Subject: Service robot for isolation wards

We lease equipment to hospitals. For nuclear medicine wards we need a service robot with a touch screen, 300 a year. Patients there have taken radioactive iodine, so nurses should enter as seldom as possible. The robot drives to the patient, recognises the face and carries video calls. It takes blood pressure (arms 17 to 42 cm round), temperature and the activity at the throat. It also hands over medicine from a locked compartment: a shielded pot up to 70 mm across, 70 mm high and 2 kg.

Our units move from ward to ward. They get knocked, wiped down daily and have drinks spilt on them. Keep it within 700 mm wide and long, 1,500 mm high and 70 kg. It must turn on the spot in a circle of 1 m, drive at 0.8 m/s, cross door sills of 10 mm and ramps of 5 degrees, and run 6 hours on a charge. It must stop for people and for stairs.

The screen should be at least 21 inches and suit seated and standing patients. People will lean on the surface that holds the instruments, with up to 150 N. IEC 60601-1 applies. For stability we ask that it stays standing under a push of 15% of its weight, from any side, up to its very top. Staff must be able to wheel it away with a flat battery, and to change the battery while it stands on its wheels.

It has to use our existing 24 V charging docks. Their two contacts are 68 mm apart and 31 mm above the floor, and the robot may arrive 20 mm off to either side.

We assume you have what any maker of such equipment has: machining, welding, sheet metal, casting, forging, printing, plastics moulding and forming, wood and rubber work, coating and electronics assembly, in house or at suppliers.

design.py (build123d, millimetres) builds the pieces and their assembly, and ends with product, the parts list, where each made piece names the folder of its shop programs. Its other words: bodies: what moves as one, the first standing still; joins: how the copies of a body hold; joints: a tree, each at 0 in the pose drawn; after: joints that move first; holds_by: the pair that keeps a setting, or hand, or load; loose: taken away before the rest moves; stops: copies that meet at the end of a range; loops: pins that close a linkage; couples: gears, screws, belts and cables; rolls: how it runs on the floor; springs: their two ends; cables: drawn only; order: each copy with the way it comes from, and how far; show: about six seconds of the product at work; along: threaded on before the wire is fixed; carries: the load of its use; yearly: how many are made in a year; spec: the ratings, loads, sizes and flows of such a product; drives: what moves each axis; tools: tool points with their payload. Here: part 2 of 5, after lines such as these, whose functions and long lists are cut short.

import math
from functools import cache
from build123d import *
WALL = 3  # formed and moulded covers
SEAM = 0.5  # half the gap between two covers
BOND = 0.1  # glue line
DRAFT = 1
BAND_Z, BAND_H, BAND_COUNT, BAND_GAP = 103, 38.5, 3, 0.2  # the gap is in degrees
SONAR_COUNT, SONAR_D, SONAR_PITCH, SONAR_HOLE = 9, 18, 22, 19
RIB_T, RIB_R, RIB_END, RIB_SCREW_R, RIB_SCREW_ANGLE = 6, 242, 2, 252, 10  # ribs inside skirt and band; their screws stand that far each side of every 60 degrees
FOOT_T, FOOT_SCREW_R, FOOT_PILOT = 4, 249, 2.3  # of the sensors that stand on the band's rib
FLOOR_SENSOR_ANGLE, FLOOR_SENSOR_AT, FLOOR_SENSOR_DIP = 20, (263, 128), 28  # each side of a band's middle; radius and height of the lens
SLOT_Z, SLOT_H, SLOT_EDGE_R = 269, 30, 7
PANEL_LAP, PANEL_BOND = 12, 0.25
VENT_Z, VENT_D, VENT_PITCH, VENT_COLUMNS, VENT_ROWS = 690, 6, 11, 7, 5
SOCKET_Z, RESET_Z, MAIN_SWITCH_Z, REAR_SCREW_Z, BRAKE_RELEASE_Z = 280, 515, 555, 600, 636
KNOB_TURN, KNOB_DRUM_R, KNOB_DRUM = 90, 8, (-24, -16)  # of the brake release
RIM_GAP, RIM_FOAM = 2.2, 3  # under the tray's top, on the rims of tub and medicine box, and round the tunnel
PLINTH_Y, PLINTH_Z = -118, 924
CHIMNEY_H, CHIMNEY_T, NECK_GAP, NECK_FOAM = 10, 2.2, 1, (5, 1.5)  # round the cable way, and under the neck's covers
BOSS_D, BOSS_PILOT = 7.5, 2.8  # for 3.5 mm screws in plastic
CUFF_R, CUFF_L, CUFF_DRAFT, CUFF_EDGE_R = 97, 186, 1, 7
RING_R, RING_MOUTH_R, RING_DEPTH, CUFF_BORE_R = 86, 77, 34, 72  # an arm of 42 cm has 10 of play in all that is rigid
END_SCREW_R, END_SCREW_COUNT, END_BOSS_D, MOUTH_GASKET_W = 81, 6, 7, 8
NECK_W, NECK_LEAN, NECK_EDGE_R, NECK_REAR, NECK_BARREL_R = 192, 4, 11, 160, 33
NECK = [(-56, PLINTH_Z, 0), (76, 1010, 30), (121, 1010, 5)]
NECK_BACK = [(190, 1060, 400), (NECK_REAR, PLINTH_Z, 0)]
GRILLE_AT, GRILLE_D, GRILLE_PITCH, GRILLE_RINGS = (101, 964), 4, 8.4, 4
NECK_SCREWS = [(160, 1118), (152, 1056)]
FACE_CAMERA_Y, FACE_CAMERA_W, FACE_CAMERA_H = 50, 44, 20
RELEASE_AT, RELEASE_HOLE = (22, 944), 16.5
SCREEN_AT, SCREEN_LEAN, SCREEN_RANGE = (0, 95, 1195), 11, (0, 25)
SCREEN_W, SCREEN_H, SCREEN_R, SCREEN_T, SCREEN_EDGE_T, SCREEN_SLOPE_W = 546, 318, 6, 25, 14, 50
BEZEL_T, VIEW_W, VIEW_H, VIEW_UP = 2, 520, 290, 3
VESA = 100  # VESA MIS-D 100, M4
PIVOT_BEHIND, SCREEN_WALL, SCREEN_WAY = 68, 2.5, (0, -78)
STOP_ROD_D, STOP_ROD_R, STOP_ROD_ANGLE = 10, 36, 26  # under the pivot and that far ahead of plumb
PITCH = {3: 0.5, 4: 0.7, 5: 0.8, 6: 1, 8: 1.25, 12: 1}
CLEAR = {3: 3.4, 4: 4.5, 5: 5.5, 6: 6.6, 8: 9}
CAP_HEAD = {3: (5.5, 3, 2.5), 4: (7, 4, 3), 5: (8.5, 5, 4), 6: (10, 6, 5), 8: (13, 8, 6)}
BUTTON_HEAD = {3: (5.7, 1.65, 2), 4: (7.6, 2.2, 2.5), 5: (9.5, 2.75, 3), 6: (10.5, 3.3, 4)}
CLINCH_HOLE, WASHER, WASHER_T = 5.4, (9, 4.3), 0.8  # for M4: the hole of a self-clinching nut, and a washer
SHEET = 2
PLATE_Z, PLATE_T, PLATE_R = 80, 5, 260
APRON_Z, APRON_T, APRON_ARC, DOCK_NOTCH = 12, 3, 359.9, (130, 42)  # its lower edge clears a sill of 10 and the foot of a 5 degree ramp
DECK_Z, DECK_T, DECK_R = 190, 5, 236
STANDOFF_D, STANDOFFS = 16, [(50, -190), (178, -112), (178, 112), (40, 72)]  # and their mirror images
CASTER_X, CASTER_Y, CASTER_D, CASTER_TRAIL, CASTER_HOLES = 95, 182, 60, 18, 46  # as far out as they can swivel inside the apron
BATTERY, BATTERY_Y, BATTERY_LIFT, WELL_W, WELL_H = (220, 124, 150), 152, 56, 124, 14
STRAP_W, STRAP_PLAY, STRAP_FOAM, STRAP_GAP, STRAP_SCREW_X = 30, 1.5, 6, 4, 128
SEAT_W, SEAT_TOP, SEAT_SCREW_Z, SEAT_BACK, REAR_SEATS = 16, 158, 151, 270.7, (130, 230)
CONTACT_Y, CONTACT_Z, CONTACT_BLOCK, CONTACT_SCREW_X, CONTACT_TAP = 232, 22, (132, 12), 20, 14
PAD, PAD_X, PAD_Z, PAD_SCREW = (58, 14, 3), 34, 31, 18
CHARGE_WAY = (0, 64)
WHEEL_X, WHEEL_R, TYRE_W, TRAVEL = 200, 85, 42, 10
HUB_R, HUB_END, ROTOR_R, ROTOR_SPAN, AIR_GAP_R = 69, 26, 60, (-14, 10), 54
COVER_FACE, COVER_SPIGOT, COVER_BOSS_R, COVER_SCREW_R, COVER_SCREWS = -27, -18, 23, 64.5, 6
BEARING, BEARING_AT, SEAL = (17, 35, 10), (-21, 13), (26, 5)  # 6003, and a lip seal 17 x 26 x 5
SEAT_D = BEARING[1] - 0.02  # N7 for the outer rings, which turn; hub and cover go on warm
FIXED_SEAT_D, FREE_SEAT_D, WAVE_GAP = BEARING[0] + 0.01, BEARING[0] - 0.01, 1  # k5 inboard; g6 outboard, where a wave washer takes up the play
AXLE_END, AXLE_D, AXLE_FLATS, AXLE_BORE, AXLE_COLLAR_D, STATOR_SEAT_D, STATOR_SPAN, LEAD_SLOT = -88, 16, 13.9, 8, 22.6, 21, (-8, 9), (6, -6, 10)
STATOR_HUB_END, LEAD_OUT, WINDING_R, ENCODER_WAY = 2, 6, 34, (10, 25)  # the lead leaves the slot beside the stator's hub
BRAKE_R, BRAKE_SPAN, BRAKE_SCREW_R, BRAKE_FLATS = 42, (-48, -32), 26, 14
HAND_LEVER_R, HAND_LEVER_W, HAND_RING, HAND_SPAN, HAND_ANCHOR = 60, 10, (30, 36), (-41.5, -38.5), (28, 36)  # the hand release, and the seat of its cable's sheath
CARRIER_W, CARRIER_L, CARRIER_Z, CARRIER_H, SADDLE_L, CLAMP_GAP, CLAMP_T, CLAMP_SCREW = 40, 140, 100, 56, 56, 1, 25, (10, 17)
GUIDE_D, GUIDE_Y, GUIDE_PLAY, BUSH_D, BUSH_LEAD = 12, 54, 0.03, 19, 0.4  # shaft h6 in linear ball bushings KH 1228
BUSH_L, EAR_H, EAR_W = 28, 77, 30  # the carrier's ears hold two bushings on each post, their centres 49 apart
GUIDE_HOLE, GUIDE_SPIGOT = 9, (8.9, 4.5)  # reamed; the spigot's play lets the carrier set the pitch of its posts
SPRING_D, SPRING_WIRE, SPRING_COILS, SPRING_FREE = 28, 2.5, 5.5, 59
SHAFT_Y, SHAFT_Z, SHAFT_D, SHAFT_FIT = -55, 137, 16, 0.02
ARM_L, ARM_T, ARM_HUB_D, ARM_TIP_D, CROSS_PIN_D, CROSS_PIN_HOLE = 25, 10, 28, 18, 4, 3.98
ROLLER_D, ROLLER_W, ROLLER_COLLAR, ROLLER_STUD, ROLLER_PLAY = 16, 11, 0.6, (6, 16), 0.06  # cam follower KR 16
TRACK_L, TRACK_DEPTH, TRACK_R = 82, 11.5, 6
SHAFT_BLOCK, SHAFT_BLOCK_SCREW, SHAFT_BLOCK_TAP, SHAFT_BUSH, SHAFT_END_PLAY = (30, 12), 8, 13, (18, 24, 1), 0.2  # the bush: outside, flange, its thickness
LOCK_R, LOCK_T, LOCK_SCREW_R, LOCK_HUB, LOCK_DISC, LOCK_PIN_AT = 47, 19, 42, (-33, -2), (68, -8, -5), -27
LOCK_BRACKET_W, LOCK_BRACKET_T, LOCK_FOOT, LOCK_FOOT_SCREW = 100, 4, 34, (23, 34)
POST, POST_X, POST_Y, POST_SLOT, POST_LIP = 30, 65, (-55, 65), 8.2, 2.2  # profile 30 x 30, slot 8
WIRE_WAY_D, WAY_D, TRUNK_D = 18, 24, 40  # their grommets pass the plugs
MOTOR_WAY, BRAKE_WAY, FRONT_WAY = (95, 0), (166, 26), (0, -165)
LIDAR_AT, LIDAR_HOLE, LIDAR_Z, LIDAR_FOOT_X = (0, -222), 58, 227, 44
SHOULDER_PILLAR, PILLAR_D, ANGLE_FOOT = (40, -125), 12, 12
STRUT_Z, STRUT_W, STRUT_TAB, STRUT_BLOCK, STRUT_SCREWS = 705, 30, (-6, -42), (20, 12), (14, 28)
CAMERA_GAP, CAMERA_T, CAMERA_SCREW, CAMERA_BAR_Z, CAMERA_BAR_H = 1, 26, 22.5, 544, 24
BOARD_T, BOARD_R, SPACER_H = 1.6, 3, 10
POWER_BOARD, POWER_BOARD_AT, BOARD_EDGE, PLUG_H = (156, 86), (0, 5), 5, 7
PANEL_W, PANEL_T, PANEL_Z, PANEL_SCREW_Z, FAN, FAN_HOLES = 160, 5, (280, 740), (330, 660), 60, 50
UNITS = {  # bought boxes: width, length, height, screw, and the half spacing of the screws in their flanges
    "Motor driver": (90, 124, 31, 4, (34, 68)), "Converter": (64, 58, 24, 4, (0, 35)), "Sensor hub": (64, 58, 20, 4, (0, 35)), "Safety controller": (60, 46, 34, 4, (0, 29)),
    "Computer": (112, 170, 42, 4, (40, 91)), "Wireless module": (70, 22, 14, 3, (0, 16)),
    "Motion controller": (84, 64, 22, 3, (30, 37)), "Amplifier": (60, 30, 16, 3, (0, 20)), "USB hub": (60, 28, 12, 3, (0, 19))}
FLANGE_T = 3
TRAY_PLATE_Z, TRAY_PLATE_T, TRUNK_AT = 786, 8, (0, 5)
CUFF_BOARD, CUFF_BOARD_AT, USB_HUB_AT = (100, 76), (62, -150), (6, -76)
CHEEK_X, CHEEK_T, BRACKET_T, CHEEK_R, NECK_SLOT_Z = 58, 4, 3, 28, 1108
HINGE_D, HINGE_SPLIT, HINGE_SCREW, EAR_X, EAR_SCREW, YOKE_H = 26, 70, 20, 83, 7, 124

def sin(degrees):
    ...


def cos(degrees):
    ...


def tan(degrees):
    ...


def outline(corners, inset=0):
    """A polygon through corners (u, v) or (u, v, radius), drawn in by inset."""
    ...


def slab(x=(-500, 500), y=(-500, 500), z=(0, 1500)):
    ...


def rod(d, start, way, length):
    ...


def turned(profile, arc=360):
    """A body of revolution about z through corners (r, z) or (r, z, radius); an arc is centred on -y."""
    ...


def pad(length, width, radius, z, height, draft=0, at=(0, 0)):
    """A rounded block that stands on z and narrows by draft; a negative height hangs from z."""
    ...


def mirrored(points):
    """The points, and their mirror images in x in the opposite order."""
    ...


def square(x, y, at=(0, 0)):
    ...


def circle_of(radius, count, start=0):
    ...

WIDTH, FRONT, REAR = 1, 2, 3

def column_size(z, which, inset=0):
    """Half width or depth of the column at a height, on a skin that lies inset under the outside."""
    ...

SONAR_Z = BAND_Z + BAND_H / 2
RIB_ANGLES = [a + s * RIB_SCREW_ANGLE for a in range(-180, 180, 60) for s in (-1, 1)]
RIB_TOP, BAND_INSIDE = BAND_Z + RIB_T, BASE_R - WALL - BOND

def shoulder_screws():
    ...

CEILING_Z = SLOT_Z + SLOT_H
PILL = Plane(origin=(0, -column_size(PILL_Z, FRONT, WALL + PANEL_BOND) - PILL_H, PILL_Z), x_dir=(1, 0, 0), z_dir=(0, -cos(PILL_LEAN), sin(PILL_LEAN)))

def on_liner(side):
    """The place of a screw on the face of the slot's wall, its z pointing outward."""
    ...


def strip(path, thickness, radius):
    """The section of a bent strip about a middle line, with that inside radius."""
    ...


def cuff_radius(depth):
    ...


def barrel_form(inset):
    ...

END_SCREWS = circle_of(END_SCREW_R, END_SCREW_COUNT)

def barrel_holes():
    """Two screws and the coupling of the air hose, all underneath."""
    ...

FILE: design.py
def barrel_blank():
    with BuildPart() as barrel:
        add(barrel_form(0))
        add(barrel_form(WALL), mode=Mode.SUBTRACT)
        Cylinder(RING_R + BOND, 3 * WALL, mode=Mode.SUBTRACT)
    return barrel.part


def make_cuff_barrel():
    with BuildPart() as barrel:
        add(barrel_blank())
        add([rod(d, at, way, 6) for d, at, way in barrel_holes()], mode=Mode.SUBTRACT)
    return barrel.part


def make_cuff_ring():
    """The cyan mouth: a funnel, with a flange that lies behind the barrel's rim."""
    return turned([(RING_R, -1, 1), (RING_MOUTH_R + 2, -1, 6), (CUFF_BORE_R, RING_DEPTH), (CUFF_BORE_R + 2.6, RING_DEPTH), (RING_MOUTH_R + 4, 1.6, 3),
                   (RING_R - 2.5, 1.6), (RING_R - 2.4, WALL + 2.5), (RING_R + 2.5, WALL + 2.5), (RING_R + 2.5, WALL + BOND), (RING_R, WALL + BOND)])


def end_ring(thickness, hole):
    return drilled(Face(Wire.make_circle(round(cuff_radius(CUFF_L) - 0.2, 1))), thickness, [(0, 0, 2 * CUFF_BORE_R), *sized(END_SCREWS, hole)])


def make_cuff_end():
    """The flat ring that closes the barrel; it is screwed to bosses of the cuff, which draws out rearward."""
    return end_ring(WALL, CLEAR[3])


def make_end_gasket():
    """It seals the end ring to the cuff and to the barrel's rim."""
    return end_ring(RIM_FOAM, END_BOSS_D + 0.5)


def make_mouth_gasket():
    """Between the funnel and the cuff."""
    return tube(2 * (CUFF_BORE_R + MOUTH_GASKET_W), 2 * CUFF_BORE_R, 0, RIM_FOAM)


# ---------------------------------------------------------------- neck and screen

SCREEN = Plane(origin=SCREEN_AT, x_dir=(-1, 0, 0), z_dir=(0, cos(SCREEN_LEAN), -sin(SCREEN_LEAN)))  # z runs backward, y up the face
PIVOT = SCREEN.from_local_coords((0, 0, PIVOT_BEHIND))
STOP_ROD_AT = (PIVOT.Y - STOP_ROD_R * sin(STOP_ROD_ANGLE), PIVOT.Z - STOP_ROD_R * cos(STOP_ROD_ANGLE))
NECK_SLOPE = math.degrees(math.atan2(NECK[1][1] - NECK[0][1], NECK[1][0] - NECK[0][0]))
FACE_CAMERA = Plane(origin=(0, FACE_CAMERA_Y, PLINTH_Z + (FACE_CAMERA_Y - NECK[0][0]) * tan(NECK_SLOPE)), x_dir=(1, 0, 0), z_dir=(0, -sin(NECK_SLOPE), cos(NECK_SLOPE)))


def on_neck(y, z, side=1):
    """A place on the side of the neck, its z pointing outward."""
    return Plane(origin=(side * (NECK_W / 2 - (z - PLINTH_Z) * tan(NECK_LEAN)), y, z), x_dir=(0, 1, 0), z_dir=(side * cos(NECK_LEAN), 0, sin(NECK_LEAN)))


@cache
def neck_form(inset):
    """The robot's left half of the neck; it runs on below the plinth, where it is cut off."""
    r, low = NECK_BARREL_R, PLINTH_Z - 45
    foot = (NECK[0][0] - (PLINTH_Z - low) / tan(NECK_SLOPE), low)
    heel = (NECK_REAR - (NECK_BACK[0][0] - NECK_REAR) * (PLINTH_Z - low) / (NECK_BACK[0][1] - PLINTH_Z), low)
    side = outline([foot, NECK[1], (*NECK[2][:2], NECK[2][2]), (PIVOT.Y - r, PIVOT.Z + r, r - 3), (PIVOT.Y + r + 2, PIVOT.Z + r, r - 3), NECK_BACK[0], heel], inset)
    with BuildPart() as form:
        extrude(Plane.YZ * side, NECK_W / 2 + 10, taper=DRAFT)
        split(bisect_by=on_neck(0, PLINTH_Z).offset(-inset), keep=Keep.BOTTOM)
        fillet(form.faces().sort_by(Axis.X)[-1].edges().sort_by(Axis.Z)[1:], NECK_EDGE_R - inset)
        for y, z in NECK_SCREWS:
            add(Solid.make_cone(4.5 + inset * 0.7, 5.5 + inset * 0.7, 50, Plane(origin=(CHEEK_X + WALL - inset, y, z), z_dir=(1, 0, 0))), mode=Mode.SUBTRACT)
    return form.part


def grille_holes():
    n = GRILLE_RINGS
    return [(GRILLE_AT[0] + GRILLE_PITCH * (i + j / 2), GRILLE_AT[1] + GRILLE_PITCH * j * cos(30)) for j in range(-n, n + 1) for i in range(-n, n + 1) if abs(i + j) <= n]


def neck_notches(grow=0):
    """The openings on the seam between the two covers."""
    with BuildPart() as notches:
        with BuildSketch(FACE_CAMERA.offset(1)):
            SlotOverall(FACE_CAMERA_W + 0.4 + grow, FACE_CAMERA_H + 0.4 + grow)
        extrude(amount=-WALL - 2)
        with BuildSketch(Plane.XZ.offset(-NECK[2][0] + 2)), Locations((0, NECK_SLOT_Z)):  # the screen's lead
            SlotOverall(56 + grow, 14 + grow, rotation=90)
        extrude(amount=-12)
    return notches.part


@cache
def neck_half():
    with BuildPart() as half:
        add(neck_form(0))
        add(neck_form(WALL), mode=Mode.SUBTRACT)
        add(slab(x=(SEAM / 2, 500), z=(PLINTH_Z + NECK_GAP, 1500)), mode=Mode.INTERSECT)
        with BuildSketch(Plane.YZ.offset(CHEEK_X - 1)):
            with Locations(*NECK_SCREWS):
                Circle(CLEAR[4] / 2)
            with Locations((PIVOT.Y, PIVOT.Z)):
                Circle(HINGE_D / 2 + 1)
            with Locations(STOP_ROD_AT):
                Circle(STOP_ROD_D / 2 + 0.75)
            with Locations(*grille_holes()):
                Circle(GRILLE_D / 2)
        extrude(amount=NECK_W / 2, mode=Mode.SUBTRACT)
        add(neck_notches(), mode=Mode.SUBTRACT)
    return half.part


def make_neck_left():
    with BuildPart() as cover:
        add(neck_half())
        add(rod(RELEASE_HOLE, on_neck(*RELEASE_AT).offset(1).origin, -on_neck(*RELEASE_AT).z_dir, WALL + 2), mode=Mode.SUBTRACT)
    return cover.part


def make_neck_right():
    with BuildPart() as cover:
        add(neck_half().mirror(Plane.YZ))
    return cover.part


def screen_form(inset):
    """The screen's back, thin at its edges and crowned to the bracket."""
    rows = [(BEZEL_T - inset, 0, SCREEN_R), (SCREEN_EDGE_T - inset * 0.8, 0.3, SCREEN_R), (SCREEN_T - inset, SCREEN_SLOPE_W - inset, 30)]
    with BuildPart() as form:
        for depth, less, radius in rows:
            with BuildSketch(Plane.XY.offset(depth)):
                RectangleRounded(SCREEN_W - 2 * (less + inset), SCREEN_H - 2 * (less + inset), radius - inset)
        loft(ruled=True)
    return form.part


def make_screen_back():
    with BuildPart() as back:
        add(screen_form(0))
        add(screen_form(SCREEN_WALL), mode=Mode.SUBTRACT)
        with BuildSketch(Plane.XY.offset(SCREEN_T)):
            with Locations(*square(VESA / 2, VESA / 2)):
                Circle(CLEAR[4] / 2)
            with Locations(SCREEN_WAY):
                SlotOverall(36, 16)
        extrude(amount=-SCREEN_WALL, mode=Mode.SUBTRACT)
    return back.part


def make_screen_bezel():
    with BuildPart() as bezel:
        with BuildSketch():
            RectangleRounded(SCREEN_W, SCREEN_H, SCREEN_R)
            with Locations((0, VIEW_UP)):
                RectangleRounded(VIEW_W, VIEW_H, 1, mode=Mode.SUBTRACT)
        extrude(amount=BEZEL_T)
    return bezel.part


# ---------------------------------------------------------------- standard parts

def tube(outer, inner, low, high):
    with BuildPart() as body:
        with BuildSketch(Plane.XY.offset(low)):
            Circle(outer / 2)
            if inner:
                Circle(inner / 2, mode=Mode.SUBTRACT)
        extrude(amount=high - low)
    return body.part


def tapped(d, depth, at, way):
    """A blind tapped hole, with the drilled room and the drill's point below it."""
    core, end = (d - PITCH[d]) / 2, depth + 3 * PITCH[d]
    return Plane(origin=at, z_dir=way) * turned([(0, 0), (d / 2, 0), (d / 2, depth), (core, depth), (core, end), (0, end + core / tan(59))])


@cache
def make_screw(name):
    """A screw of that standard and size, its head bearing on z = 0."""
    kind, size = name.split()
    d, length = (float(v) for v in size.lstrip("M").split("x"))
    tip = [(0, -length), (0.4 * d, -length), (d / 2, 0.1 * d - length)]
    if kind == "ISO4762":
        across, high, key = CAP_HEAD[d]
        head = [(d / 2, 0), (across / 2, 0), (across / 2, 0.9 * high), (0.45 * across, high), (0, high)]
    elif kind == "ISO7380":
        across, high, key = BUTTON_HEAD[d]
        head = [(d / 2, 0), (across / 2, 0), (across / 2, 0.15 * high), (0.4 * across, 0.65 * high), (0.22 * across, high), (0, high)]
    elif kind == "ISO10642":
        high, key = 0, BUTTON_HEAD[d][2]
        head = [(d / 2, -0.62 * d), (1.12 * d, 0), (0, 0)]
    else:
        high, key, tip = 0.83 * d, 2, [(0, -length), (0.1 * d, -length), (d / 2, 0.8 * d - length)]
        head = [(d / 2, 0), (0.94 * d, 0), (0.94 * d, high / 2), (0.64 * d, high), (0, high)]
    with BuildPart() as screw:
        add(turned(tip + head))
        with BuildSketch(Plane.XY.offset(high)):
            RegularPolygon(key / 2, 6, major_radius=False)
        extrude(amount=-0.4 * d, mode=Mode.SUBTRACT)
    return screw.part


def make_nut(d, flats, high):
    with BuildPart() as nut:
        with BuildSketch():
            RegularPolygon(flats / 2, 6, major_radius=False)
            Circle(d / 2, mode=Mode.SUBTRACT)
        extrude(amount=high)
    return nut.part


def make_spacer(d, flats, length, stud, depth):
    with BuildPart() as spacer:
        with BuildSketch():
            RegularPolygon(flats / 2, 6, major_radius=False)
        extrude(amount=length)
        add(tube(d, 0, -stud, 0))
        add(tube(d, 0, length - depth, length), mode=Mode.SUBTRACT)
    return spacer.part


def make_grommet(d, sheet):
    """Its flange lies on z = 0, and its bead snaps out behind the sheet."""
    r = d / 2
    return turned([(r - 2, -sheet - 1.5), (r - 0.3, -sheet - 1.5), (r + 0.7, -sheet), (r, -sheet), (r, 0), (r + 2, 0), (r + 2, 1.5, 1), (r - 2, 1.5, 1)])


def make_clinch_nut():
    return turned([(2, -0.9), (CLINCH_HOLE / 2, -0.9), (CLINCH_HOLE / 2, 0), (3.95, 0), (3.95, 2), (2, 2)])


def make_button(d, head, high, behind, collar=0):
    """A panel button: its head on z = 0, its threaded body behind the panel."""
    front = [(d / 2 + 3, 0), (d / 2 + 3, collar), (head / 2, collar + 2)] if collar else [(head / 2, 0)]
    return turned([(0, -behind), (d / 2, -behind), (d / 2, 0), *front, (head / 2, high, min(high - collar, 12) / 3), (0, high)])


def make_charging_socket():
    """Three contacts on the XLR pattern of wheelchair chargers: plus, minus, and one that bars driving."""
    with BuildPart() as socket:
        add(make_button(22, 28, 3, 28))
        add([tube(19.2, 15.8, -10, 3), *[rod(2.5, (*p, 3), DOWN, 13) for p in circle_of(4, 4)[:3]]], mode=Mode.SUBTRACT)
    return socket.part


def unit_screws(name):
    x, y = UNITS[name][4]
    return sorted(set(square(x, y)))


def make_unit(name, fins=0):
    """A bought box on a flange; its sockets are left out."""
    width, length, height, screw, (_, reach) = UNITS[name]
    with BuildPart() as unit:
        add(pad(width, 2 * reach + 2.5 * screw, 2, 0, FLANGE_T))
        add(pad(width, length, 3, 0, height))
        with Locations(*unit_screws(name)):
            Cylinder(CLEAR[screw] / 2, 2 * FLANGE_T, mode=Mode.SUBTRACT)
        if fins:
            with Locations((0, 0, height)), GridLocations(width / (fins + 1), 0, fins, 1):
                Box(width / (fins + 1) / 2, length, height / 3, mode=Mode.SUBTRACT)
    return unit.part


def drilled(face, thickness, holes, z=0):
    """A flat plate with holes (x, y, diameter)."""
    with BuildPart() as plate:
        with BuildSketch(Plane.XY.offset(z)):
            add(face)
            for x, y, d in holes:
                with Locations((x, y)):
                    Circle(d / 2, mode=Mode.SUBTRACT)
        extrude(amount=thickness)
    return plate.part


def sized(points, d):
    return [(x, y, d) for x, y in points]


def folded(path, width, holes, thickness=SHEET):
    """A bracket bent along a middle line (y, z), centred on x, with holes (diameter, middle, direction)."""
    with BuildPart() as bracket:
        extrude(Plane.YZ * strip(path, thickness, thickness), width / 2, both=True)
        add([rod(d, Vector(at) - Vector(way) * thickness, way, 2 * thickness) for d, at, way in holes], mode=Mode.SUBTRACT)
    return bracket.part


def pillar(d, length, thread, depth, spigot=(0, 0)):
    """A turned pillar on z = 0, tapped at both ends; spigot is (diameter, length) at the upper one."""
    r, foot = spigot[0] / 2, length - spigot[1]
    top = [(d / 2, foot - 0.5), (d / 2 - 0.5, foot)] + [(r, foot), (r, length - 0.5), (r - 0.5, length)] * bool(r)
    with BuildPart() as body:
        add(turned([(0, 0), (d / 2 - 0.5, 0), (d / 2, 0.5), *top, (0, length)]))
        add([tapped(thread, depth, (0, 0, 0), UP), tapped(thread, depth, (0, 0, length), DOWN)], mode=Mode.SUBTRACT)
    return body.part


# ---------------------------------------------------------------- chassis

UP, DOWN, ACROSS, BACK = (0, 0, 1), (0, 0, -1), (1, 0, 0), (0, 1, 0)
PLATE_TOP, DECK_TOP, TRAY_PLATE_TOP = PLATE_Z + PLATE_T, DECK_Z + DECK_T, TRAY_PLATE_Z + TRAY_PLATE_T
CARRIER_X = WHEEL_X + AXLE_END + CARRIER_W / 2
GUIDES, CASTERS = square(CARRIER_X, GUIDE_Y), square(CASTER_X, CASTER_Y)
CASTER_SCREWS = [p for at in CASTERS for p in square(CASTER_HOLES / 2, CASTER_HOLES / 2, at)]
STRAP_SCREWS = mirrored([(STRAP_SCREW_X, BATTERY_Y)])
POSTS = [(x, y) for y in POST_Y for x in (-POST_X, POST_X)]
BATTERY_Z = PLATE_TOP + SHEET
STRAP_Z = BATTERY_Z + BATTERY[2] + STRAP_GAP
HAND_WAYS = [(s * (WHEEL_X + sum(HAND_SPAN) / 2), s * HAND_LEVER_R) for s in (-1, 1)]
DECK_WAYS = [*mirrored([MOTOR_WAY, BRAKE_WAY]), *HAND_WAYS, FRONT_WAY, CHARGE_WAY]
SHAFT_END = CARRIER_X - CARRIER_W / 2 - 2 * ROLLER_COLLAR
SHAFT_BLOCK_X = SHAFT_END - ARM_T - SHAFT_END_PLAY - SHAFT_BUSH[2] - SHAFT_BLOCK[1] / 2
SHAFT_BLOCK_SCREWS = square(SHAFT_BLOCK_X, SHAFT_BLOCK_SCREW, (0, SHAFT_Y))
LOCK_FEET = [(LOCK_FOOT_SCREW[0], SHAFT_Y + s * LOCK_FOOT_SCREW[1]) for s in (-1, 1)]
PILLAR_TAP = {4: 11, 6: 14}


def bearing_from_front(radius, angle):
    return radius * sin(angle), -radius * cos(angle)


RIB_SCREWS = [bearing_from_front(RIB_SCREW_R, a) for a in RIB_ANGLES]
BAND_ANGLES = [k * 360 / BAND_COUNT for k in range(BAND_COUNT)]
FLOOR_SENSOR_ANGLES = [a + s * FLOOR_SENSOR_ANGLE for a in BAND_ANGLES for s in (-1, 1)]


def make_chassis_plate():
    inner, outer = WHEEL_X + BRAKE_SPAN[0] - 4, WHEEL_X + HUB_END + 6
    notch = [(MOTOR_WAY[0] - 6, 36, 6), (inner, 36, 6), (inner, WHEEL_R + 8, 6), (outer, WHEEL_R + 8, 16)]
    with BuildSketch() as face:
        Circle(PLATE_R)
        for side in (-1, 1):
            add(outline([(side * x, y, r) for x, y, r in notch] + [(side * x, -y, r) for x, y, r in reversed(notch)]), mode=Mode.SUBTRACT)
    holes = sized(GUIDES, GUIDE_HOLE) + sized(mirrored(STANDOFFS), CLEAR[6]) + sized(CASTER_SCREWS, 5) + sized(LOCK_FEET, 6) + sized(RIB_SCREWS, 4)
    holes += sized(mirrored([(CONTACT_SCREW_X, CONTACT_Y + CONTACT_BLOCK[1] / 2)]) + SHAFT_BLOCK_SCREWS, CLEAR[5]) + [(*CHARGE_WAY, WAY_D)]
    return drilled(face.sketch, PLATE_T, holes)


NOTCH_ARC = math.degrees(DOCK_NOTCH[0] / (PLATE_R - APRON_T))


def make_apron():
    """A closed ring, welded at the rear above the notch for the dock's contacts. It backs the bumpers, and catches the robot if it is tipped."""
    inner = PLATE_R - APRON_T
    with BuildPart() as apron:
        add(turned([(inner, APRON_Z), (PLATE_R, APRON_Z), (PLATE_R, PLATE_Z), (inner, PLATE_Z)], APRON_ARC))
        with Locations(Rot(0, 0, 180)):
            add(turned([(inner - 1, 0), (PLATE_R + 1, 0), (PLATE_R + 1, DOCK_NOTCH[1]), (inner - 1, DOCK_NOTCH[1])], NOTCH_ARC), mode=Mode.SUBTRACT)
    return apron.part


def make_battery_well():
    """A shallow channel on the chassis, behind the rear cover. The battery lifts out of it and over the sonar band."""
    y, low = BATTERY[1] / 2 + STRAP_PLAY + SHEET / 2, PLATE_TOP + SHEET / 2
    return folded(mirrored([(y, PLATE_TOP + WELL_H), (y, low)]), WELL_W, [])


def make_battery_strap():
    """It stands on the deck, and presses the battery down through the foam under it."""
    y, low, high = BATTERY[0] / 2 + STRAP_PLAY + SHEET / 2, DECK_TOP + SHEET / 2, STRAP_Z + SHEET / 2
    return folded(mirrored([(STRAP_SCREW_X + 9, low), (y, low), (y, high)]), STRAP_W, [(CLEAR[5], (0, x, low), UP) for x, _ in STRAP_SCREWS])


def make_battery():
    with BuildPart() as battery:
        Box(*BATTERY, align=(Align.CENTER, Align.CENTER, Align.MIN))
        fillet(battery.edges(), 4)
    return battery.part


def make_shell_seat():
    """It stands on the band's rib, and takes a screw of the column's rear."""
    back, low = SEAT_BACK - SHEET / 2, RIB_TOP + SHEET / 2
    path = [(RIB_R, low), (back, low), (back, SEAT_TOP)]
    return folded(path, SEAT_W, [(CLEAR[4], (0, RIB_SCREW_R, low), UP), (CLINCH_HOLE, (0, back, SEAT_SCREW_Z), BACK)])


def sensor_foot():
    """It lies on the band's rib and against the band, so that one screw holds it."""
    with BuildPart() as foot:
        add(turned([(RIB_R + 1, RIB_TOP), (BAND_INSIDE, RIB_TOP), (BAND_INSIDE, RIB_TOP + FOOT_T), (RIB_R + 1, RIB_TOP + FOOT_T)], 5))
        add(rod(3.2, (0, -FOOT_SCREW_R, RIB_TOP), UP, FOOT_T), mode=Mode.SUBTRACT)
    return foot.part


def make_sonar():
    r = BAND_INSIDE
    with BuildPart() as sonar:
        add(sensor_foot())
        add(turned([(r - 16, SONAR_Z - 12), (r, SONAR_Z - 12), (r, SONAR_Z + 12), (r - 16, SONAR_Z + 12)], 10))
        for x in (-SONAR_PITCH / 2, SONAR_PITCH / 2):
            with Locations(Plane(origin=(x, -r, SONAR_Z), z_dir=(0, -1, 0))):
                add(turned([(0, -4), (SONAR_D / 2, -4), (SONAR_D / 2, WALL + 0.4), (SONAR_D / 2 - 2, WALL + 0.4), (SONAR_D / 2 - 3, 1.5), (0, 1.5)]))
    return sonar.part


def make_floor_sensor():
    """It looks down and outward through the band, which passes infrared, at the floor 504 from the middle.

    That is 310 ahead of the casters. With 50 ms of delay a stop from 0.8 m/s takes 205 on a dry floor, and 250 on a mopped one (friction 0.3).
    """
    (r, z), dr, dz = FLOOR_SENSOR_AT, 7 * sin(FLOOR_SENSOR_DIP), 7 * cos(FLOOR_SENSOR_DIP)
    with BuildPart() as sensor:
        add(sensor_foot())
        add(turned([(r - 9, RIB_TOP), (r - dr, RIB_TOP), (r - dr, z - dz), (r + dr, z + dz), (r - 2, z + 10), (r - 9, z + 10)], 4))
        add(rod(7, (0, -r, z), (0, cos(FLOOR_SENSOR_DIP), sin(FLOOR_SENSOR_DIP)), 1), mode=Mode.SUBTRACT)
    return sensor.part


PAD_SCREWS = [(s * PAD_X + k * PAD_SCREW, PAD_Z) for s in (-1, 1) for k in (-1, 1)]


def make_contact_block():
    """It stands inside the apron, behind its notch; z points to the dock."""
    width, thick = CONTACT_BLOCK
    with BuildPart() as block:
        add(drilled(outline([(x, -z) for x, z in mirrored([(width / 2, CONTACT_Z), (width / 2, PLATE_Z)])]), thick, [(x, -z, CLEAR[3]) for x, z in PAD_SCREWS]))
        add([tapped(5, CONTACT_TAP, (s * CONTACT_SCREW_X, -PLATE_Z, thick / 2), BACK) for s in (-1, 1)], mode=Mode.SUBTRACT)
    return block.part


def countersink(d, at):
    """For an ISO 10642 head, flush with the face at that place."""
    return Location(at) * turned([(0, 0), (1.12 * d, 0), (0, -1.12 * d)])


def make_charging_pad():
    with BuildPart() as contact:
        add(drilled(outline(mirrored([(PAD[0] / 2, -PAD[1] / 2, 4), (PAD[0] / 2, PAD[1] / 2, 4)])), PAD[2], sized(mirrored([(PAD_SCREW, 0)]), CLEAR[3])))
        add([countersink(3, (s * PAD_SCREW, 0, PAD[2])) for s in (-1, 1)], mode=Mode.SUBTRACT)
    return contact.part


def make_caster_plate():
    with BuildPart() as plate:
        add(drilled(outline(mirrored([(30, -30, 6), (30, 30, 6)])), 2.5, sized(square(CASTER_HOLES / 2, CASTER_HOLES / 2), CLEAR[5]), PLATE_Z - 2.5))
        add([tube(40, 0, PLATE_Z - 8, PLATE_Z - 2), tube(10, 0, PLATE_Z - 14, PLATE_Z - 8), tube(18, 0, PLATE_Z - 15, PLATE_Z - 12.1)])
    return plate.part


def make_caster_fork():
    top, axle = PLATE_Z - 8.05, CASTER_D / 2
    with BuildPart() as fork:
        extrude(Plane.YZ * outline([(-16, top), (CASTER_TRAIL - 6, axle - 9, 6), (CASTER_TRAIL + 11, axle - 7, 7), (16, top)]), 14.5, both=True)
        add(slab((-12, 12), z=(0, top - 4)), mode=Mode.SUBTRACT)
        add([tube(44, 0, top - 4, top), rod(8, (-17, CASTER_TRAIL, axle), ACROSS, 34)])
        add(tube(10.1, 0, top - 4, top), mode=Mode.SUBTRACT)
    return fork.part


def make_caster_wheel():
    r = CASTER_D / 2
    return turned([(4.03, -11.9), (9, -11.9), (12, -8), (r - 8, -8), (r - 7, -11), (r, -11, 5), (r, 11, 5), (r - 7, 11), (r - 8, 8), (12, 8), (9, 11.9), (4.03, 11.9)])


def make_deck_standoff():
    return pillar(STANDOFF_D, DECK_Z - PLATE_TOP, 6, PILLAR_TAP[6])


GUIDE_L = DECK_Z - PLATE_TOP + GUIDE_SPIGOT[1]


def make_guide_post():
    """Drawn upside down: its spigot stands in the chassis. The screws at both ends are tightened once the carrier is on."""
    return pillar(GUIDE_D, GUIDE_L, 6, PILLAR_TAP[6], GUIDE_SPIGOT)


# ---------------------------------------------------------------- drive wheels

CLAMP_SCREWS = square(*CLAMP_SCREW)
CLAMP_Z = WHEEL_R - CLAMP_GAP / 2 - CLAMP_T
CARRIER_TOP, EAR_TOP = CARRIER_Z + CARRIER_H, CARRIER_Z + EAR_H
AXLE_SLOT, CLAMP_TAP = AXLE_D + 0.2, 16
COVER_TAP, HUB_FACE = 12, BEARING_AT[0]


def axle_slot():
    return slab(y=(-AXLE_SLOT / 2, AXLE_SLOT / 2), z=(WHEEL_R - AXLE_FLATS / 2, WHEEL_R + AXLE_FLATS / 2))


def make_wheel_carrier():
    """It slides on two posts; the axle's upper flat lies in its slot, and a roller of the cross shaft in the track in its side."""
    face = WHEEL_R + CLAMP_GAP / 2
    with BuildPart() as carrier:
        ear = CARRIER_L / 2 - EAR_W
        side = mirrored([(SADDLE_L / 2, face), (SADDLE_L / 2, CARRIER_Z), (CARRIER_L / 2, CARRIER_Z), (CARRIER_L / 2, EAR_TOP), (ear, EAR_TOP), (ear, CARRIER_TOP, 4)])
        extrude(Plane.YZ * outline(side), CARRIER_W / 2, both=True)
        add(axle_slot(), mode=Mode.SUBTRACT)
        with Locations((0, -GUIDE_Y), (0, GUIDE_Y)):
            add(turned([(0, CARRIER_Z), (BUSH_D / 2 + BUSH_LEAD, CARRIER_Z), (BUSH_D / 2, CARRIER_Z + BUSH_LEAD),
                        (BUSH_D / 2, EAR_TOP - BUSH_LEAD), (BUSH_D / 2 + BUSH_LEAD, EAR_TOP), (0, EAR_TOP)]), mode=Mode.SUBTRACT)
        add([tapped(8, CLAMP_TAP, (*p, face), UP) for p in CLAMP_SCREWS], mode=Mode.SUBTRACT)
        with BuildSketch(Plane.YZ.offset(-CARRIER_W / 2)), Locations((0, SHAFT_Z)):
            RectangleRounded(TRACK_L, ROLLER_D + ROLLER_PLAY, TRACK_R)
        extrude(amount=TRACK_DEPTH, mode=Mode.SUBTRACT)
    return carrier.part

def make_axle_cap():
    with BuildPart() as cap:
        add(drilled(outline(mirrored([(CARRIER_W / 2, -SADDLE_L / 2), (CARRIER_W / 2, SADDLE_L / 2)])), CLAMP_T, sized(CLAMP_SCREWS, CLEAR[8]), CLAMP_Z))
        add(axle_slot(), mode=Mode.SUBTRACT)
    return cap.part


def make_suspension_spring():
    return tube(SPRING_D, SPRING_D - 2 * SPRING_WIRE, 0, DECK_Z - CARRIER_TOP)


def make_buffer():
    with BuildPart() as buffer:
        add(turned([(0, 0), (10, 0), (8, CARRIER_TOP + TRAVEL - DECK_Z, 2), (0, CARRIER_TOP + TRAVEL - DECK_Z)]))
        add(tube(6, 0, -10, 0), mode=Mode.SUBTRACT)
    return buffer.part


def axle_profile():
    """(radius, place) from the clamped end to the outer one."""
    seat, free, inner, outer = FIXED_SEAT_D / 2, FREE_SEAT_D / 2, BEARING_AT[0] + BEARING[2], BEARING_AT[1] - WAVE_GAP
    end = BEARING_AT[1] + BEARING[2] - 0.5
    return [(AXLE_D / 2 - 0.5, AXLE_END), (AXLE_D / 2, AXLE_END + 0.5), (AXLE_D / 2, BRAKE_SPAN[1]), (seat - 0.3, BRAKE_SPAN[1]), (seat, BRAKE_SPAN[1] + 1), (seat, inner),
            (AXLE_COLLAR_D / 2, inner), (AXLE_COLLAR_D / 2, STATOR_SPAN[0]), (STATOR_SEAT_D / 2, STATOR_SPAN[0]), (STATOR_SEAT_D / 2, outer - 1), (STATOR_SEAT_D / 2 - 0.4, outer),
            (free, outer), (free, end - 1), (free - 0.4, end)]


FLATS_END = BRAKE_SPAN[1]


def make_axle():
    """Hollow for the motor's lead, which comes up to the stator through a slot."""
    profile = axle_profile()
    with BuildPart() as axle:
        add(turned([(AXLE_BORE / 2, AXLE_END), *profile, (AXLE_BORE / 2, profile[-1][1])]))
        add([slab(y=span, z=(AXLE_END, FLATS_END)) for span in ((AXLE_FLATS / 2, AXLE_D), (-AXLE_D, -AXLE_FLATS / 2))], mode=Mode.SUBTRACT)
        with BuildSketch(Plane.XZ), Locations((0, (LEAD_SLOT[1] + LEAD_SLOT[2]) / 2)):
            SlotOverall(LEAD_SLOT[2] - LEAD_SLOT[1], LEAD_SLOT[0], rotation=90)
        extrude(amount=-AXLE_D, mode=Mode.SUBTRACT)
    return axle.part


def make_axle_grommet():
    """Squeezed between the bore and the motor's lead."""
    r = AXLE_BORE / 2 + 0.2
    return turned([(2.5, AXLE_END - 2), (6, AXLE_END - 2, 1), (6, AXLE_END), (r, AXLE_END), (r, AXLE_END + 7), (r - 0.5, AXLE_END + 8), (2.5, AXLE_END + 8)])


def race(play):
    """The inner ring's land and groove, as (radius, place)."""
    return [(11.4 + play, 3 + play), (10.6 + play, 4 + play), (10.6 + play, 6 - play), (11.4 + play, 7 - play)]


def make_bearing_inner_ring():
    r, w = BEARING[0] / 2, BEARING[2]
    return turned([(r, 0), (11.4, 0), *race(0), (11.4, w), (r, w)])


def make_bearing_outer_ring():
    """With its seals, and with its balls as one rib in the inner ring's groove."""
    r, w = BEARING[1] / 2, BEARING[2]
    return turned([(11.45, 0.3), (14.5, 0.3), (14.5, 0), (r, 0), (r, w), (14.5, w), (14.5, w - 0.3), (11.45, w - 0.3), *race(0.05)[::-1]])


def make_stator():
    """Its short hub leaves the axle's slot open; the encoder's lead comes through a hole in its web."""
    (low, high), r = STATOR_SPAN, WINDING_R
    bore = STATOR_SEAT_D / 2 - 0.015
    with BuildPart() as stator:
        add(turned([(bore, low), (r, low), (r, low - 5), (AIR_GAP_R, low - 5), (AIR_GAP_R, high), (r, high), (r, low + 4), (16, low + 4), (16, STATOR_HUB_END), (bore, STATOR_HUB_END)]))
        with PolarLocations(AIR_GAP_R - 6, 27):
            Box(14, 2.5, 40, mode=Mode.SUBTRACT)
        add(rod(5, (*ENCODER_WAY, low), UP, 4), mode=Mode.SUBTRACT)
    return stator.part


def make_rotor():
    with BuildPart() as rotor:
        add(tube(2 * ROTOR_R - 0.06, 2 * AIR_GAP_R + 1, *ROTOR_SPAN))
        with PolarLocations(AIR_GAP_R + 1, 30):
            Box(4, 1.5, 40, mode=Mode.SUBTRACT)
    return rotor.part


def hub_bore():
    """(radius, place) from the open face inward: the rotor's seat, the bearing's seat, and room for the axle's end."""
    seat, floor = SEAT_D / 2, BEARING_AT[1] + BEARING[2]
    return [(ROTOR_R + 0.5, HUB_FACE), (ROTOR_R, HUB_FACE + 0.5), (ROTOR_R, ROTOR_SPAN[1]), (AIR_GAP_R + 1, ROTOR_SPAN[1]), (AIR_GAP_R + 1, BEARING_AT[1]),
            (seat + 0.5, BEARING_AT[1]), (seat, BEARING_AT[1] + 0.5), (seat, floor), (14.5, floor), (14.5, floor + 1)]


def make_wheel_hub():
    bore = hub_bore()
    with BuildPart() as hub:
        add(turned([*bore, (0, bore[-1][1]), (0, HUB_END), (HUB_R - 1, HUB_END), (HUB_R, HUB_END - 1), (HUB_R, HUB_FACE)]))
        add([tapped(4, COVER_TAP, (*p, HUB_FACE), UP) for p in circle_of(COVER_SCREW_R, COVER_SCREWS)], mode=Mode.SUBTRACT)
    return hub.part


def cover_outside():
    """(radius, place) from the boss out to the rim."""
    boss, spigot = HUB_FACE + BEARING[2], ROTOR_R - 0.025
    return [(COVER_BOSS_R - 0.5, boss), (COVER_BOSS_R, boss - 0.5), (COVER_BOSS_R, COVER_SPIGOT), (spigot - 0.5, COVER_SPIGOT), (spigot, COVER_SPIGOT - 0.5), (spigot, HUB_FACE), (HUB_R, HUB_FACE), (HUB_R, COVER_FACE)]


def cover_bore():
    boss, seat = HUB_FACE + BEARING[2], SEAT_D / 2
    return [(seat + 0.5, boss), (seat, boss - 0.5), (seat, HUB_FACE), (14.5, HUB_FACE), (14.5, HUB_FACE - 0.6), (SEAL[0] / 2, HUB_FACE - 0.6), (SEAL[0] / 2, COVER_FACE)]


def make_hub_cover():
    with BuildPart() as cover:
        add(turned(cover_outside() + cover_bore()[::-1]))
        with PolarLocations(COVER_SCREW_R, COVER_SCREWS):
            add(tube(CLEAR[4], 0, COVER_FACE, HUB_FACE), mode=Mode.SUBTRACT)
        with PolarLocations(BRAKE_SCREW_R, 3):
            add(tube(4, 0, COVER_FACE, COVER_SPIGOT), mode=Mode.SUBTRACT)
    return cover.part


def make_tyre():
    half = TYRE_W / 2
    return turned([(HUB_R + 0.03, -half), (WHEEL_R, -half, 9), (WHEEL_R, half, 9), (HUB_R + 0.03, half)])


HAND_SWING = KNOB_TURN * KNOB_DRUM_R / HAND_LEVER_R


def hand_lever(play, angles):
    """The ring and arm of a brake's hand release; with play and several angles, the room in which they turn."""
    with BuildPart() as lever:
        with BuildSketch(Plane.XY.offset(HAND_SPAN[0] - play)):
            Circle(HAND_RING[1] + play)
            for angle in angles:
                Rectangle(HAND_LEVER_R + HAND_LEVER_W / 2, HAND_LEVER_W + 2 * play, rotation=angle, align=(Align.MIN, Align.CENTER))
            Circle(HAND_RING[0] - play, mode=Mode.SUBTRACT)
        extrude(amount=HAND_SPAN[1] - HAND_SPAN[0] + 2 * play)
    return lever.part


def make_brake_lever():
    """Its ball ramps lift the armature off the disc without power."""
    return hand_lever(0, [-HAND_SWING / 2])


def make_brake():
    with BuildPart() as brake:
        add(turned([(0, BRAKE_SPAN[0]), (BRAKE_R, BRAKE_SPAN[0], 2), (BRAKE_R, BRAKE_SPAN[1]), (0, BRAKE_SPAN[1])]))
        add(slab((0, HAND_LEVER_R + HAND_LEVER_W / 2), HAND_ANCHOR, (HAND_SPAN[0] - 3, HAND_SPAN[1] + 3)))
        add([hand_lever(0.03, [-HAND_SWING / 2, 0, HAND_SWING / 2]), rod(2, (HAND_LEVER_R, 0, sum(HAND_SPAN) / 2), BACK, HAND_ANCHOR[1])], mode=Mode.SUBTRACT)
        with BuildSketch(Plane.XY.offset(BRAKE_SPAN[0])):
            Circle(AXLE_D / 2 + 0.02)
            Rectangle(2 * AXLE_D, BRAKE_FLATS + 0.04, mode=Mode.INTERSECT)
        extrude(amount=BRAKE_SPAN[1] - BRAKE_SPAN[0], mode=Mode.SUBTRACT)
    return brake.part


DISC_FACE = BRAKE_SPAN[1] + 0.3


def make_brake_disc():
    with BuildPart() as disc:
        add(tube(2 * BRAKE_R, 30, DISC_FACE, COVER_FACE))
        with PolarLocations(BRAKE_SCREW_R, 3):
            add([tube(CLEAR[4], 0, DISC_FACE, COVER_FACE), countersink(4, Plane(origin=(0, 0, DISC_FACE), z_dir=DOWN))], mode=Mode.SUBTRACT)
    return disc.part


def make_encoder_head():
    with BuildPart() as head, Locations(Rot(0, 0, 180)):
        add(turned([(23, STATOR_SPAN[0] - 3), (31, STATOR_SPAN[0] - 3), (31, STATOR_SPAN[0]), (23, STATOR_SPAN[0])], 60))
    return head.part


def knob_spindle(play, swing):
    """The spindle of the brake release, with the drum for both cables and the lug that ends its turn."""
    low, high = KNOB_DRUM
    with BuildPart() as spindle:
        add([tube(8 + 2 * play, 0, low, 3), tube(2 * (KNOB_DRUM_R + play), 0, low - play, high + play)])
        with Locations(Rot(0, 0, swing / 2)):
            add(turned([(3, high), (7 + play, high), (7 + play, high + 4 + play), (3, high + 4 + play)], 40 + swing))
    return spindle.part


def make_brake_release():
    with BuildPart() as housing:
        add(make_button(22, 28, 2, 28))
        add([knob_spindle(0.03, KNOB_TURN), *[rod(2, (-s, s * KNOB_DRUM_R, sum(KNOB_DRUM) / 2), (s, 0, 0), 12) for s in (-1, 1)]], mode=Mode.SUBTRACT)
    return housing.part


def make_brake_knob():
    with BuildPart() as knob:
        add([knob_spindle(0, 0), tube(26, 0, 2.03, 4), pad(7, 44, 3, 3, 11)])
        fillet(knob.faces().sort_by(Axis.Z)[-1].edges(), 2)
    return knob.part


# ---------------------------------------------------------------- cross shaft

CROSS_PINS = [ARM_T / 2 - SHAFT_END, SHAFT_END - ARM_T / 2, LOCK_PIN_AT]
LOCK_SCREWS = circle_of(LOCK_SCREW_R, 3, 90)
SHAFT_SWING = math.degrees(math.asin(TRAVEL / ARM_L))


def cross_hole(d, at):
    return rod(d, (0, -ARM_HUB_D, at), BACK, 2 * ARM_HUB_D)


def chamfered(d, low, high, edge):
    return turned([(0, low), (d / 2 - edge, low), (d / 2, low + edge), (d / 2, high - edge), (d / 2 - edge, high), (0, high)])


def make_cross_shaft():
    with BuildPart() as shaft:
        add(chamfered(SHAFT_D, -SHAFT_END, SHAFT_END, 0.5))
        add([cross_hole(CROSS_PIN_HOLE, at) for at in CROSS_PINS], mode=Mode.SUBTRACT)
    return shaft.part


def shaft_arm_blank():
    hub, tip = ARM_HUB_D / 2, ARM_TIP_D / 2
    flank = math.degrees(math.acos((hub - tip) / ARM_L))
    with BuildPart() as arm:
        with BuildSketch():
            with BuildLine():
                eye, nose = CenterArc((0, 0), hub, flank, 360 - 2 * flank), CenterArc((ARM_L, 0), tip, -flank, 2 * flank)
                Line(eye @ 1, nose @ 0)
                Line(nose @ 1, eye @ 0)
            make_face()
        extrude(amount=ARM_T)
    return arm.part


ARM_HOLES = [(0, SHAFT_D + SHAFT_FIT), (ARM_L, ROLLER_STUD[0] + SHAFT_FIT)]


def make_shaft_arm():
    with BuildPart() as arm:
        add(shaft_arm_blank())
        add([rod(d, (x, 0, 0), UP, ARM_T) for x, d in ARM_HOLES] + [cross_hole(CROSS_PIN_D, ARM_T / 2)], mode=Mode.SUBTRACT)
    return arm.part


def make_track_roller():
    """Its collar lies on z = 0. Stud and roller are drawn as one."""
    with BuildPart() as roller:
        add([chamfered(ROLLER_D, ROLLER_COLLAR, ROLLER_COLLAR + ROLLER_W, 0.5), tube(12, 0, 0, ROLLER_COLLAR), tube(ROLLER_STUD[0], 0, -ROLLER_STUD[1], 0)])
    return roller.part


SHAFT_BLOCK_TOP = SHAFT_Z + SHAFT_BLOCK[0] / 2


def make_shaft_block():
    width, thick = SHAFT_BLOCK
    with BuildPart() as block:
        add(slab((-thick / 2, thick / 2), (-width / 2, width / 2), (PLATE_TOP, SHAFT_BLOCK_TOP)))
        with Locations(Plane(origin=(thick / 2, 0, SHAFT_Z), z_dir=ACROSS)):
            CounterSinkHole(SHAFT_BUSH[0] / 2, SHAFT_BUSH[0] / 2 + BUSH_LEAD, counter_sink_angle=90)
        add([tapped(5, SHAFT_BLOCK_TAP, (0, s * SHAFT_BLOCK_SCREW, PLATE_TOP), UP) for s in (-1, 1)], mode=Mode.SUBTRACT)
    return block.part


def make_shaft_bush():
    (outer, flange, high), bore, length = SHAFT_BUSH, SHAFT_D + 0.06, SHAFT_BLOCK[1]
    with BuildPart() as bush:
        add([tube(outer + 0.04, bore, -length + high, 0), tube(flange, bore, 0, high)])
    return bush.part


def make_shaft_brake():
    d, low, high = LOCK_DISC
    with BuildPart() as brake:
        add(drilled(Face(Wire.make_circle(LOCK_R)), LOCK_T, [(0, 0, ARM_HUB_D + 2), *sized(LOCK_SCREWS, CLEAR[4])], -LOCK_T))
        add(tube(d + 2, 0, low - 0.1, high + 0.1), mode=Mode.SUBTRACT)
    return brake.part


def make_shaft_brake_hub():
    d, low, high = LOCK_DISC
    with BuildPart() as hub:
        add([tube(ARM_HUB_D, SHAFT_D + SHAFT_FIT, *LOCK_HUB), tube(d, ARM_HUB_D, low, high)])
        add(cross_hole(CROSS_PIN_D, LOCK_PIN_AT), mode=Mode.SUBTRACT)
    return hub.part


def make_shaft_brake_bracket():
    """Its y runs along the shaft."""
    y, low = LOCK_BRACKET_T / 2, PLATE_TOP + LOCK_BRACKET_T / 2
    holes = [(SHAFT_D + 4, (0, y, SHAFT_Z), BACK), *[(4, (u, y, SHAFT_Z + v), BACK) for u, v in LOCK_SCREWS], *[(CLEAR[6], (SHAFT_Y - v, u, low), UP) for u, v in LOCK_FEET]]
    return folded([(LOCK_FOOT, low), (y, low), (y, SHAFT_Z + LOCK_BRACKET_W / 2)], LOCK_BRACKET_W, holes, LOCK_BRACKET_T)


# ---------------------------------------------------------------- deck and column frame

PANEL_Y = POST_Y[1] + POST / 2
ON_DECK = {"Safety controller": (0, -112), "Converter": (128, -122), "Sensor hub": (-128, -122)}
ON_PANEL = {"Computer": (1, 390), "Wireless module": (1, 514), "Motor driver": (-1, 385), "Motion controller": (-1, 545), "Amplifier": (-1, 644)}  # side (1 is the rear), height


def on_panel(side, z):
    return Plane(origin=(0, PANEL_Y + PANEL_T * (side > 0), z), x_dir=(-side, 0, 0), z_dir=(0, side, 0))


def board_screws(size, at=(0, 0)):
    return square(size[0] / 2 - BOARD_EDGE, size[1] / 2 - BOARD_EDGE, at)


def board(size):
    return drilled(outline(mirrored([(size[0] / 2, -size[1] / 2, BOARD_R), (size[0] / 2, size[1] / 2, BOARD_R)])), BOARD_T, sized(board_screws(size), 3.2))


def make_power_board():
    return board(POWER_BOARD)


def make_cuff_board():
    return board(CUFF_BOARD)


LIDAR_FEET = mirrored([(LIDAR_FOOT_X, LIDAR_AT[1] + 4)])


def make_deck():
    holes = sized(GUIDES + mirrored(STANDOFFS) + mirrored([(CARRIER_X, 0)]), CLEAR[6]) + sized(POSTS, CLEAR[8]) + sized(shoulder_screws(), CLEAR[4])
    holes += sized(DECK_WAYS, WAY_D) + sized(LIDAR_FEET, 4) + sized(board_screws(POWER_BOARD, POWER_BOARD_AT), 3)
    holes += [(at[0] + x, at[1] + y, UNITS[name][3]) for name, at in ON_DECK.items() for x, y in unit_screws(name)]
    with BuildSketch() as face:
        Circle(DECK_R)
        add(outline(mirrored([(BATTERY[0] / 2 + 3, BATTERY_Y - BATTERY[1] / 2 - 3, 4), (BATTERY[0] / 2 + 3, DECK_R)])), mode=Mode.SUBTRACT)
    return drilled(face.sketch, DECK_T, holes + sized(STRAP_SCREWS, 5))


def post_section():
    half, lip = POST / 2, POST / 2 - POST_LIP
    slot = [(-half + 1, half), (-POST_SLOT / 2, half), (-POST_SLOT / 2, lip), (-8.2, lip), (-8.2, 10), (-4.2, 6), (4.2, 6), (8.2, 10), (8.2, lip), (POST_SLOT / 2, lip), (POST_SLOT / 2, half), (half - 1, half)]
    return [(round(x * cos(a) + y * sin(a), 3), round(y * cos(a) - x * sin(a), 3)) for a in range(0, 360, 90) for x, y in slot]


POST_L, POST_CORE, POST_TAP = TRAY_PLATE_Z - DECK_TOP, 6.8, 24


def make_column_post():
    with BuildPart() as post:
        add(drilled(outline(post_section()), POST_L, [(0, 0, POST_CORE)]))
        add([tube(8, 0, 0, POST_TAP), tube(8, 0, POST_L - POST_TAP, POST_L)], mode=Mode.SUBTRACT)
    return post.part


def make_slot_nut():
    with BuildPart() as nut:
        extrude(Plane.XZ * outline(mirrored([(3.95, -0.5), (3.95, -POST_LIP), (7.8, -POST_LIP), (7.8, -4.8), (5.4, -7.2)])), 8, both=True)
        Cylinder(2.5, 20, mode=Mode.SUBTRACT)
    return nut.part


PANEL_WAY = (34, REAR_SCREW_Z + 3)
PANEL_SCREWS = [(x, z) for z in PANEL_SCREW_Z for x in (-POST_X, POST_X)]


def make_electronics_panel():
    """x across and y up, as it is seen from the rear."""
    holes = sized(PANEL_SCREWS, CLEAR[5]) + [(0, VENT_Z + 10, FAN - 4), (0, REAR_SCREW_Z, CLEAR[4])] + sized(square(FAN_HOLES / 2, FAN_HOLES / 2, (0, VENT_Z + 10)), 4)
    holes += [(x, z + y, UNITS[name][3]) for name, (_, z) in ON_PANEL.items() for x, y in unit_screws(name)] + sized(mirrored([PANEL_WAY]), WAY_D)
    return drilled(outline(mirrored([(PANEL_W / 2, PANEL_Z[0], 5), (PANEL_W / 2, PANEL_Z[1], 5)])), PANEL_T, holes)


def make_fan():
    with BuildPart() as fan:
        add(drilled(outline(mirrored([(FAN / 2, -FAN / 2, 4), (FAN / 2, FAN / 2, 4)])), 15, [(0, 0, FAN - 4), *sized(square(FAN_HOLES / 2, FAN_HOLES / 2), CLEAR[4])]))
        add(tube(24, 0, 1, 14))
        with Locations((0, 0, 7.5)), PolarLocations(20, 7):
            Box(17, 10, 1, rotation=(40, 0, 0))
    return fan.part


REAR_SPACER_L = round(column_size(REAR_SCREW_Z, REAR, WALL) - PANEL_Y - PANEL_T - 0.2, 1)


def make_rear_spacer():
    return pillar(PILLAR_D, REAR_SPACER_L, 4, PILLAR_TAP[4])


def make_shoulder_pillar():
    return pillar(PILLAR_D, SLOT_Z - WALL - DECK_TOP, 4, PILLAR_TAP[4])


def make_liner_angle():
    """Its back lies on y = 0, against the wall of the slot."""
    height = on_liner(1).origin.Z - SLOT_Z
    return folded([(-ANGLE_FOOT - 7, SHEET / 2), (-SHEET / 2, SHEET / 2), (-SHEET / 2, height + 8)], 14, [(CLEAR[4], (0, -ANGLE_FOOT, SHEET / 2), UP), (CLINCH_HOLE, (0, -SHEET / 2, height), BACK)])


def strut_tab(inset):
    """The ends (y, x) of a strut's tab, that far inside the column's front."""
    a, b = column_size(STRUT_Z, WIDTH, WALL), column_size(STRUT_Z, FRONT, WALL)
    ends = [Vector(y, a * math.sqrt(1 - (y / b) ** 2)) for y in STRUT_TAB]
    inward = Vector(0, 0, 1).cross(ends[1] - ends[0]).normalized()
    return [tuple(end + inward * inset)[:2] for end in ends]


def on_tab(along, inset):
    """A place on a strut's tab, its z pointing inward."""
    rear, front = (Vector(0, *end) for end in strut_tab(inset))
    way = (front - rear).normalized()
    return Plane(origin=rear + way * along, x_dir=ACROSS, z_dir=Vector(ACROSS).cross(way))


def make_front_strut():
    """Screwed to a block in the column's front and to the side of a rear post, where a key reaches it once the rear cover is off."""
    x, inset = POST_X + POST / 2 + BRACKET_T / 2, STRUT_BLOCK[1] + BRACKET_T / 2
    path = [(POST_Y[1] + 12, x), (POST_Y[1] - POST, x), *strut_tab(inset)]
    holes = [(CLEAR[5], (0, POST_Y[1], x), UP)] + [(4.2, on_tab(along, inset).origin, on_tab(along, inset).z_dir) for along in STRUT_SCREWS]
    return folded(path, STRUT_W, holes, BRACKET_T)


def strut_block_blank():
    a, b = (column_size(STRUT_Z, which, WALL + PANEL_BOND) for which in (WIDTH, FRONT))
    back = [(y, a * math.sqrt(1 - (y / b) ** 2)) for y in (STRUT_TAB[0], sum(STRUT_TAB) / 2, STRUT_TAB[1])]
    with BuildPart() as block:
        with BuildSketch(Plane.YZ):
            with BuildLine():
                ThreePointArc(*back)
                Polyline(back[0], *strut_tab(STRUT_BLOCK[1]), back[-1])
            make_face()
        extrude(amount=STRUT_BLOCK[0] / 2, both=True)
    return block.part


STRUT_PILOTS = [on_tab(along, STRUT_BLOCK[1]) for along in STRUT_SCREWS]


def make_strut_block():
    """Cemented into the column's front, whose curve it has."""
    with BuildPart() as block:
        add(strut_block_blank())
        add([rod(BOSS_PILOT, pilot.origin, -pilot.z_dir, STRUT_BLOCK[1] + 4) for pilot in STRUT_PILOTS], mode=Mode.SUBTRACT)
    return block.part


LIDAR_SCREW = 16


def make_lidar_bracket():
    low, high = DECK_TOP + SHEET / 2, LIDAR_Z - SHEET / 2
    holes = [(CLEAR[4], (4, s * LIDAR_FOOT_X, low), UP) for s in (-1, 1)] + [(CLEAR[3], (0, s * LIDAR_SCREW, high), UP) for s in (-1, 1)]
    return folded(mirrored([(LIDAR_FOOT_X + 8, low), (31, low), (31, high)]), 30, holes)


def make_lidar():
    top = CEILING_Z - 1 - LIDAR_Z
    with BuildPart() as lidar:
        add(turned([(0, 0), (28, 0), (28, SLOT_Z - LIDAR_Z + 2), (26, SLOT_Z - LIDAR_Z + 3), (27.5, top - 4), (28, top - 3), (28, top, 1), (0, top)]))
        add([rod(3, (s * LIDAR_SCREW, 0, 0), UP, 8) for s in (-1, 1)], mode=Mode.SUBTRACT)
    return lidar.part


CAMERA_BACK, POST_FRONT = PILL.offset(-WALL - CAMERA_GAP - CAMERA_T), POST_Y[0] - POST / 2
CAMERA_SCREWS = [(0, -CAMERA_SCREW), (0, CAMERA_SCREW)]


def make_depth_camera():
    """Its back lies on z = 0."""
    with BuildPart() as camera:
        with BuildSketch(Plane.XY.offset(CAMERA_T)):
            SlotOverall(96, 17, rotation=90)
        extrude(amount=-8)
        add(pad(24, 90, 6, 0, CAMERA_T - 8))
        add([rod(3, (*p, 0), UP, 6) for p in CAMERA_SCREWS], mode=Mode.SUBTRACT)
    return camera.part


def make_camera_bracket():
    """A bar across the front posts, with a tongue for the depth camera, which so keeps its aim when the covers come off."""
    y, half = POST_FRONT - SHEET / 2, POST_X + POST / 2
    knee, top = [tuple(CAMERA_BACK.from_local_coords((0, v, -SHEET / 2)))[1:] for v in (-CAMERA_SCREW - 14, CAMERA_SCREW + 8)]
    holes = [(CLEAR[3], CAMERA_BACK.from_local_coords((*p, -SHEET / 2)), PILL.z_dir) for p in CAMERA_SCREWS]
    bar = outline(mirrored([(half, CAMERA_BAR_Z - CAMERA_BAR_H / 2, 4), (half, CAMERA_BAR_Z + CAMERA_BAR_H / 2, 4)]))
    with BuildPart() as bracket:
        add(folded([(y, CAMERA_BAR_Z), (y, knee[1]), knee, top], 36, holes))
        with Locations(Plane.XZ.offset(-POST_FRONT)):
            add(drilled(bar, SHEET, sized(mirrored([(POST_X, CAMERA_BAR_Z)]), CLEAR[5])))
    return bracket.part
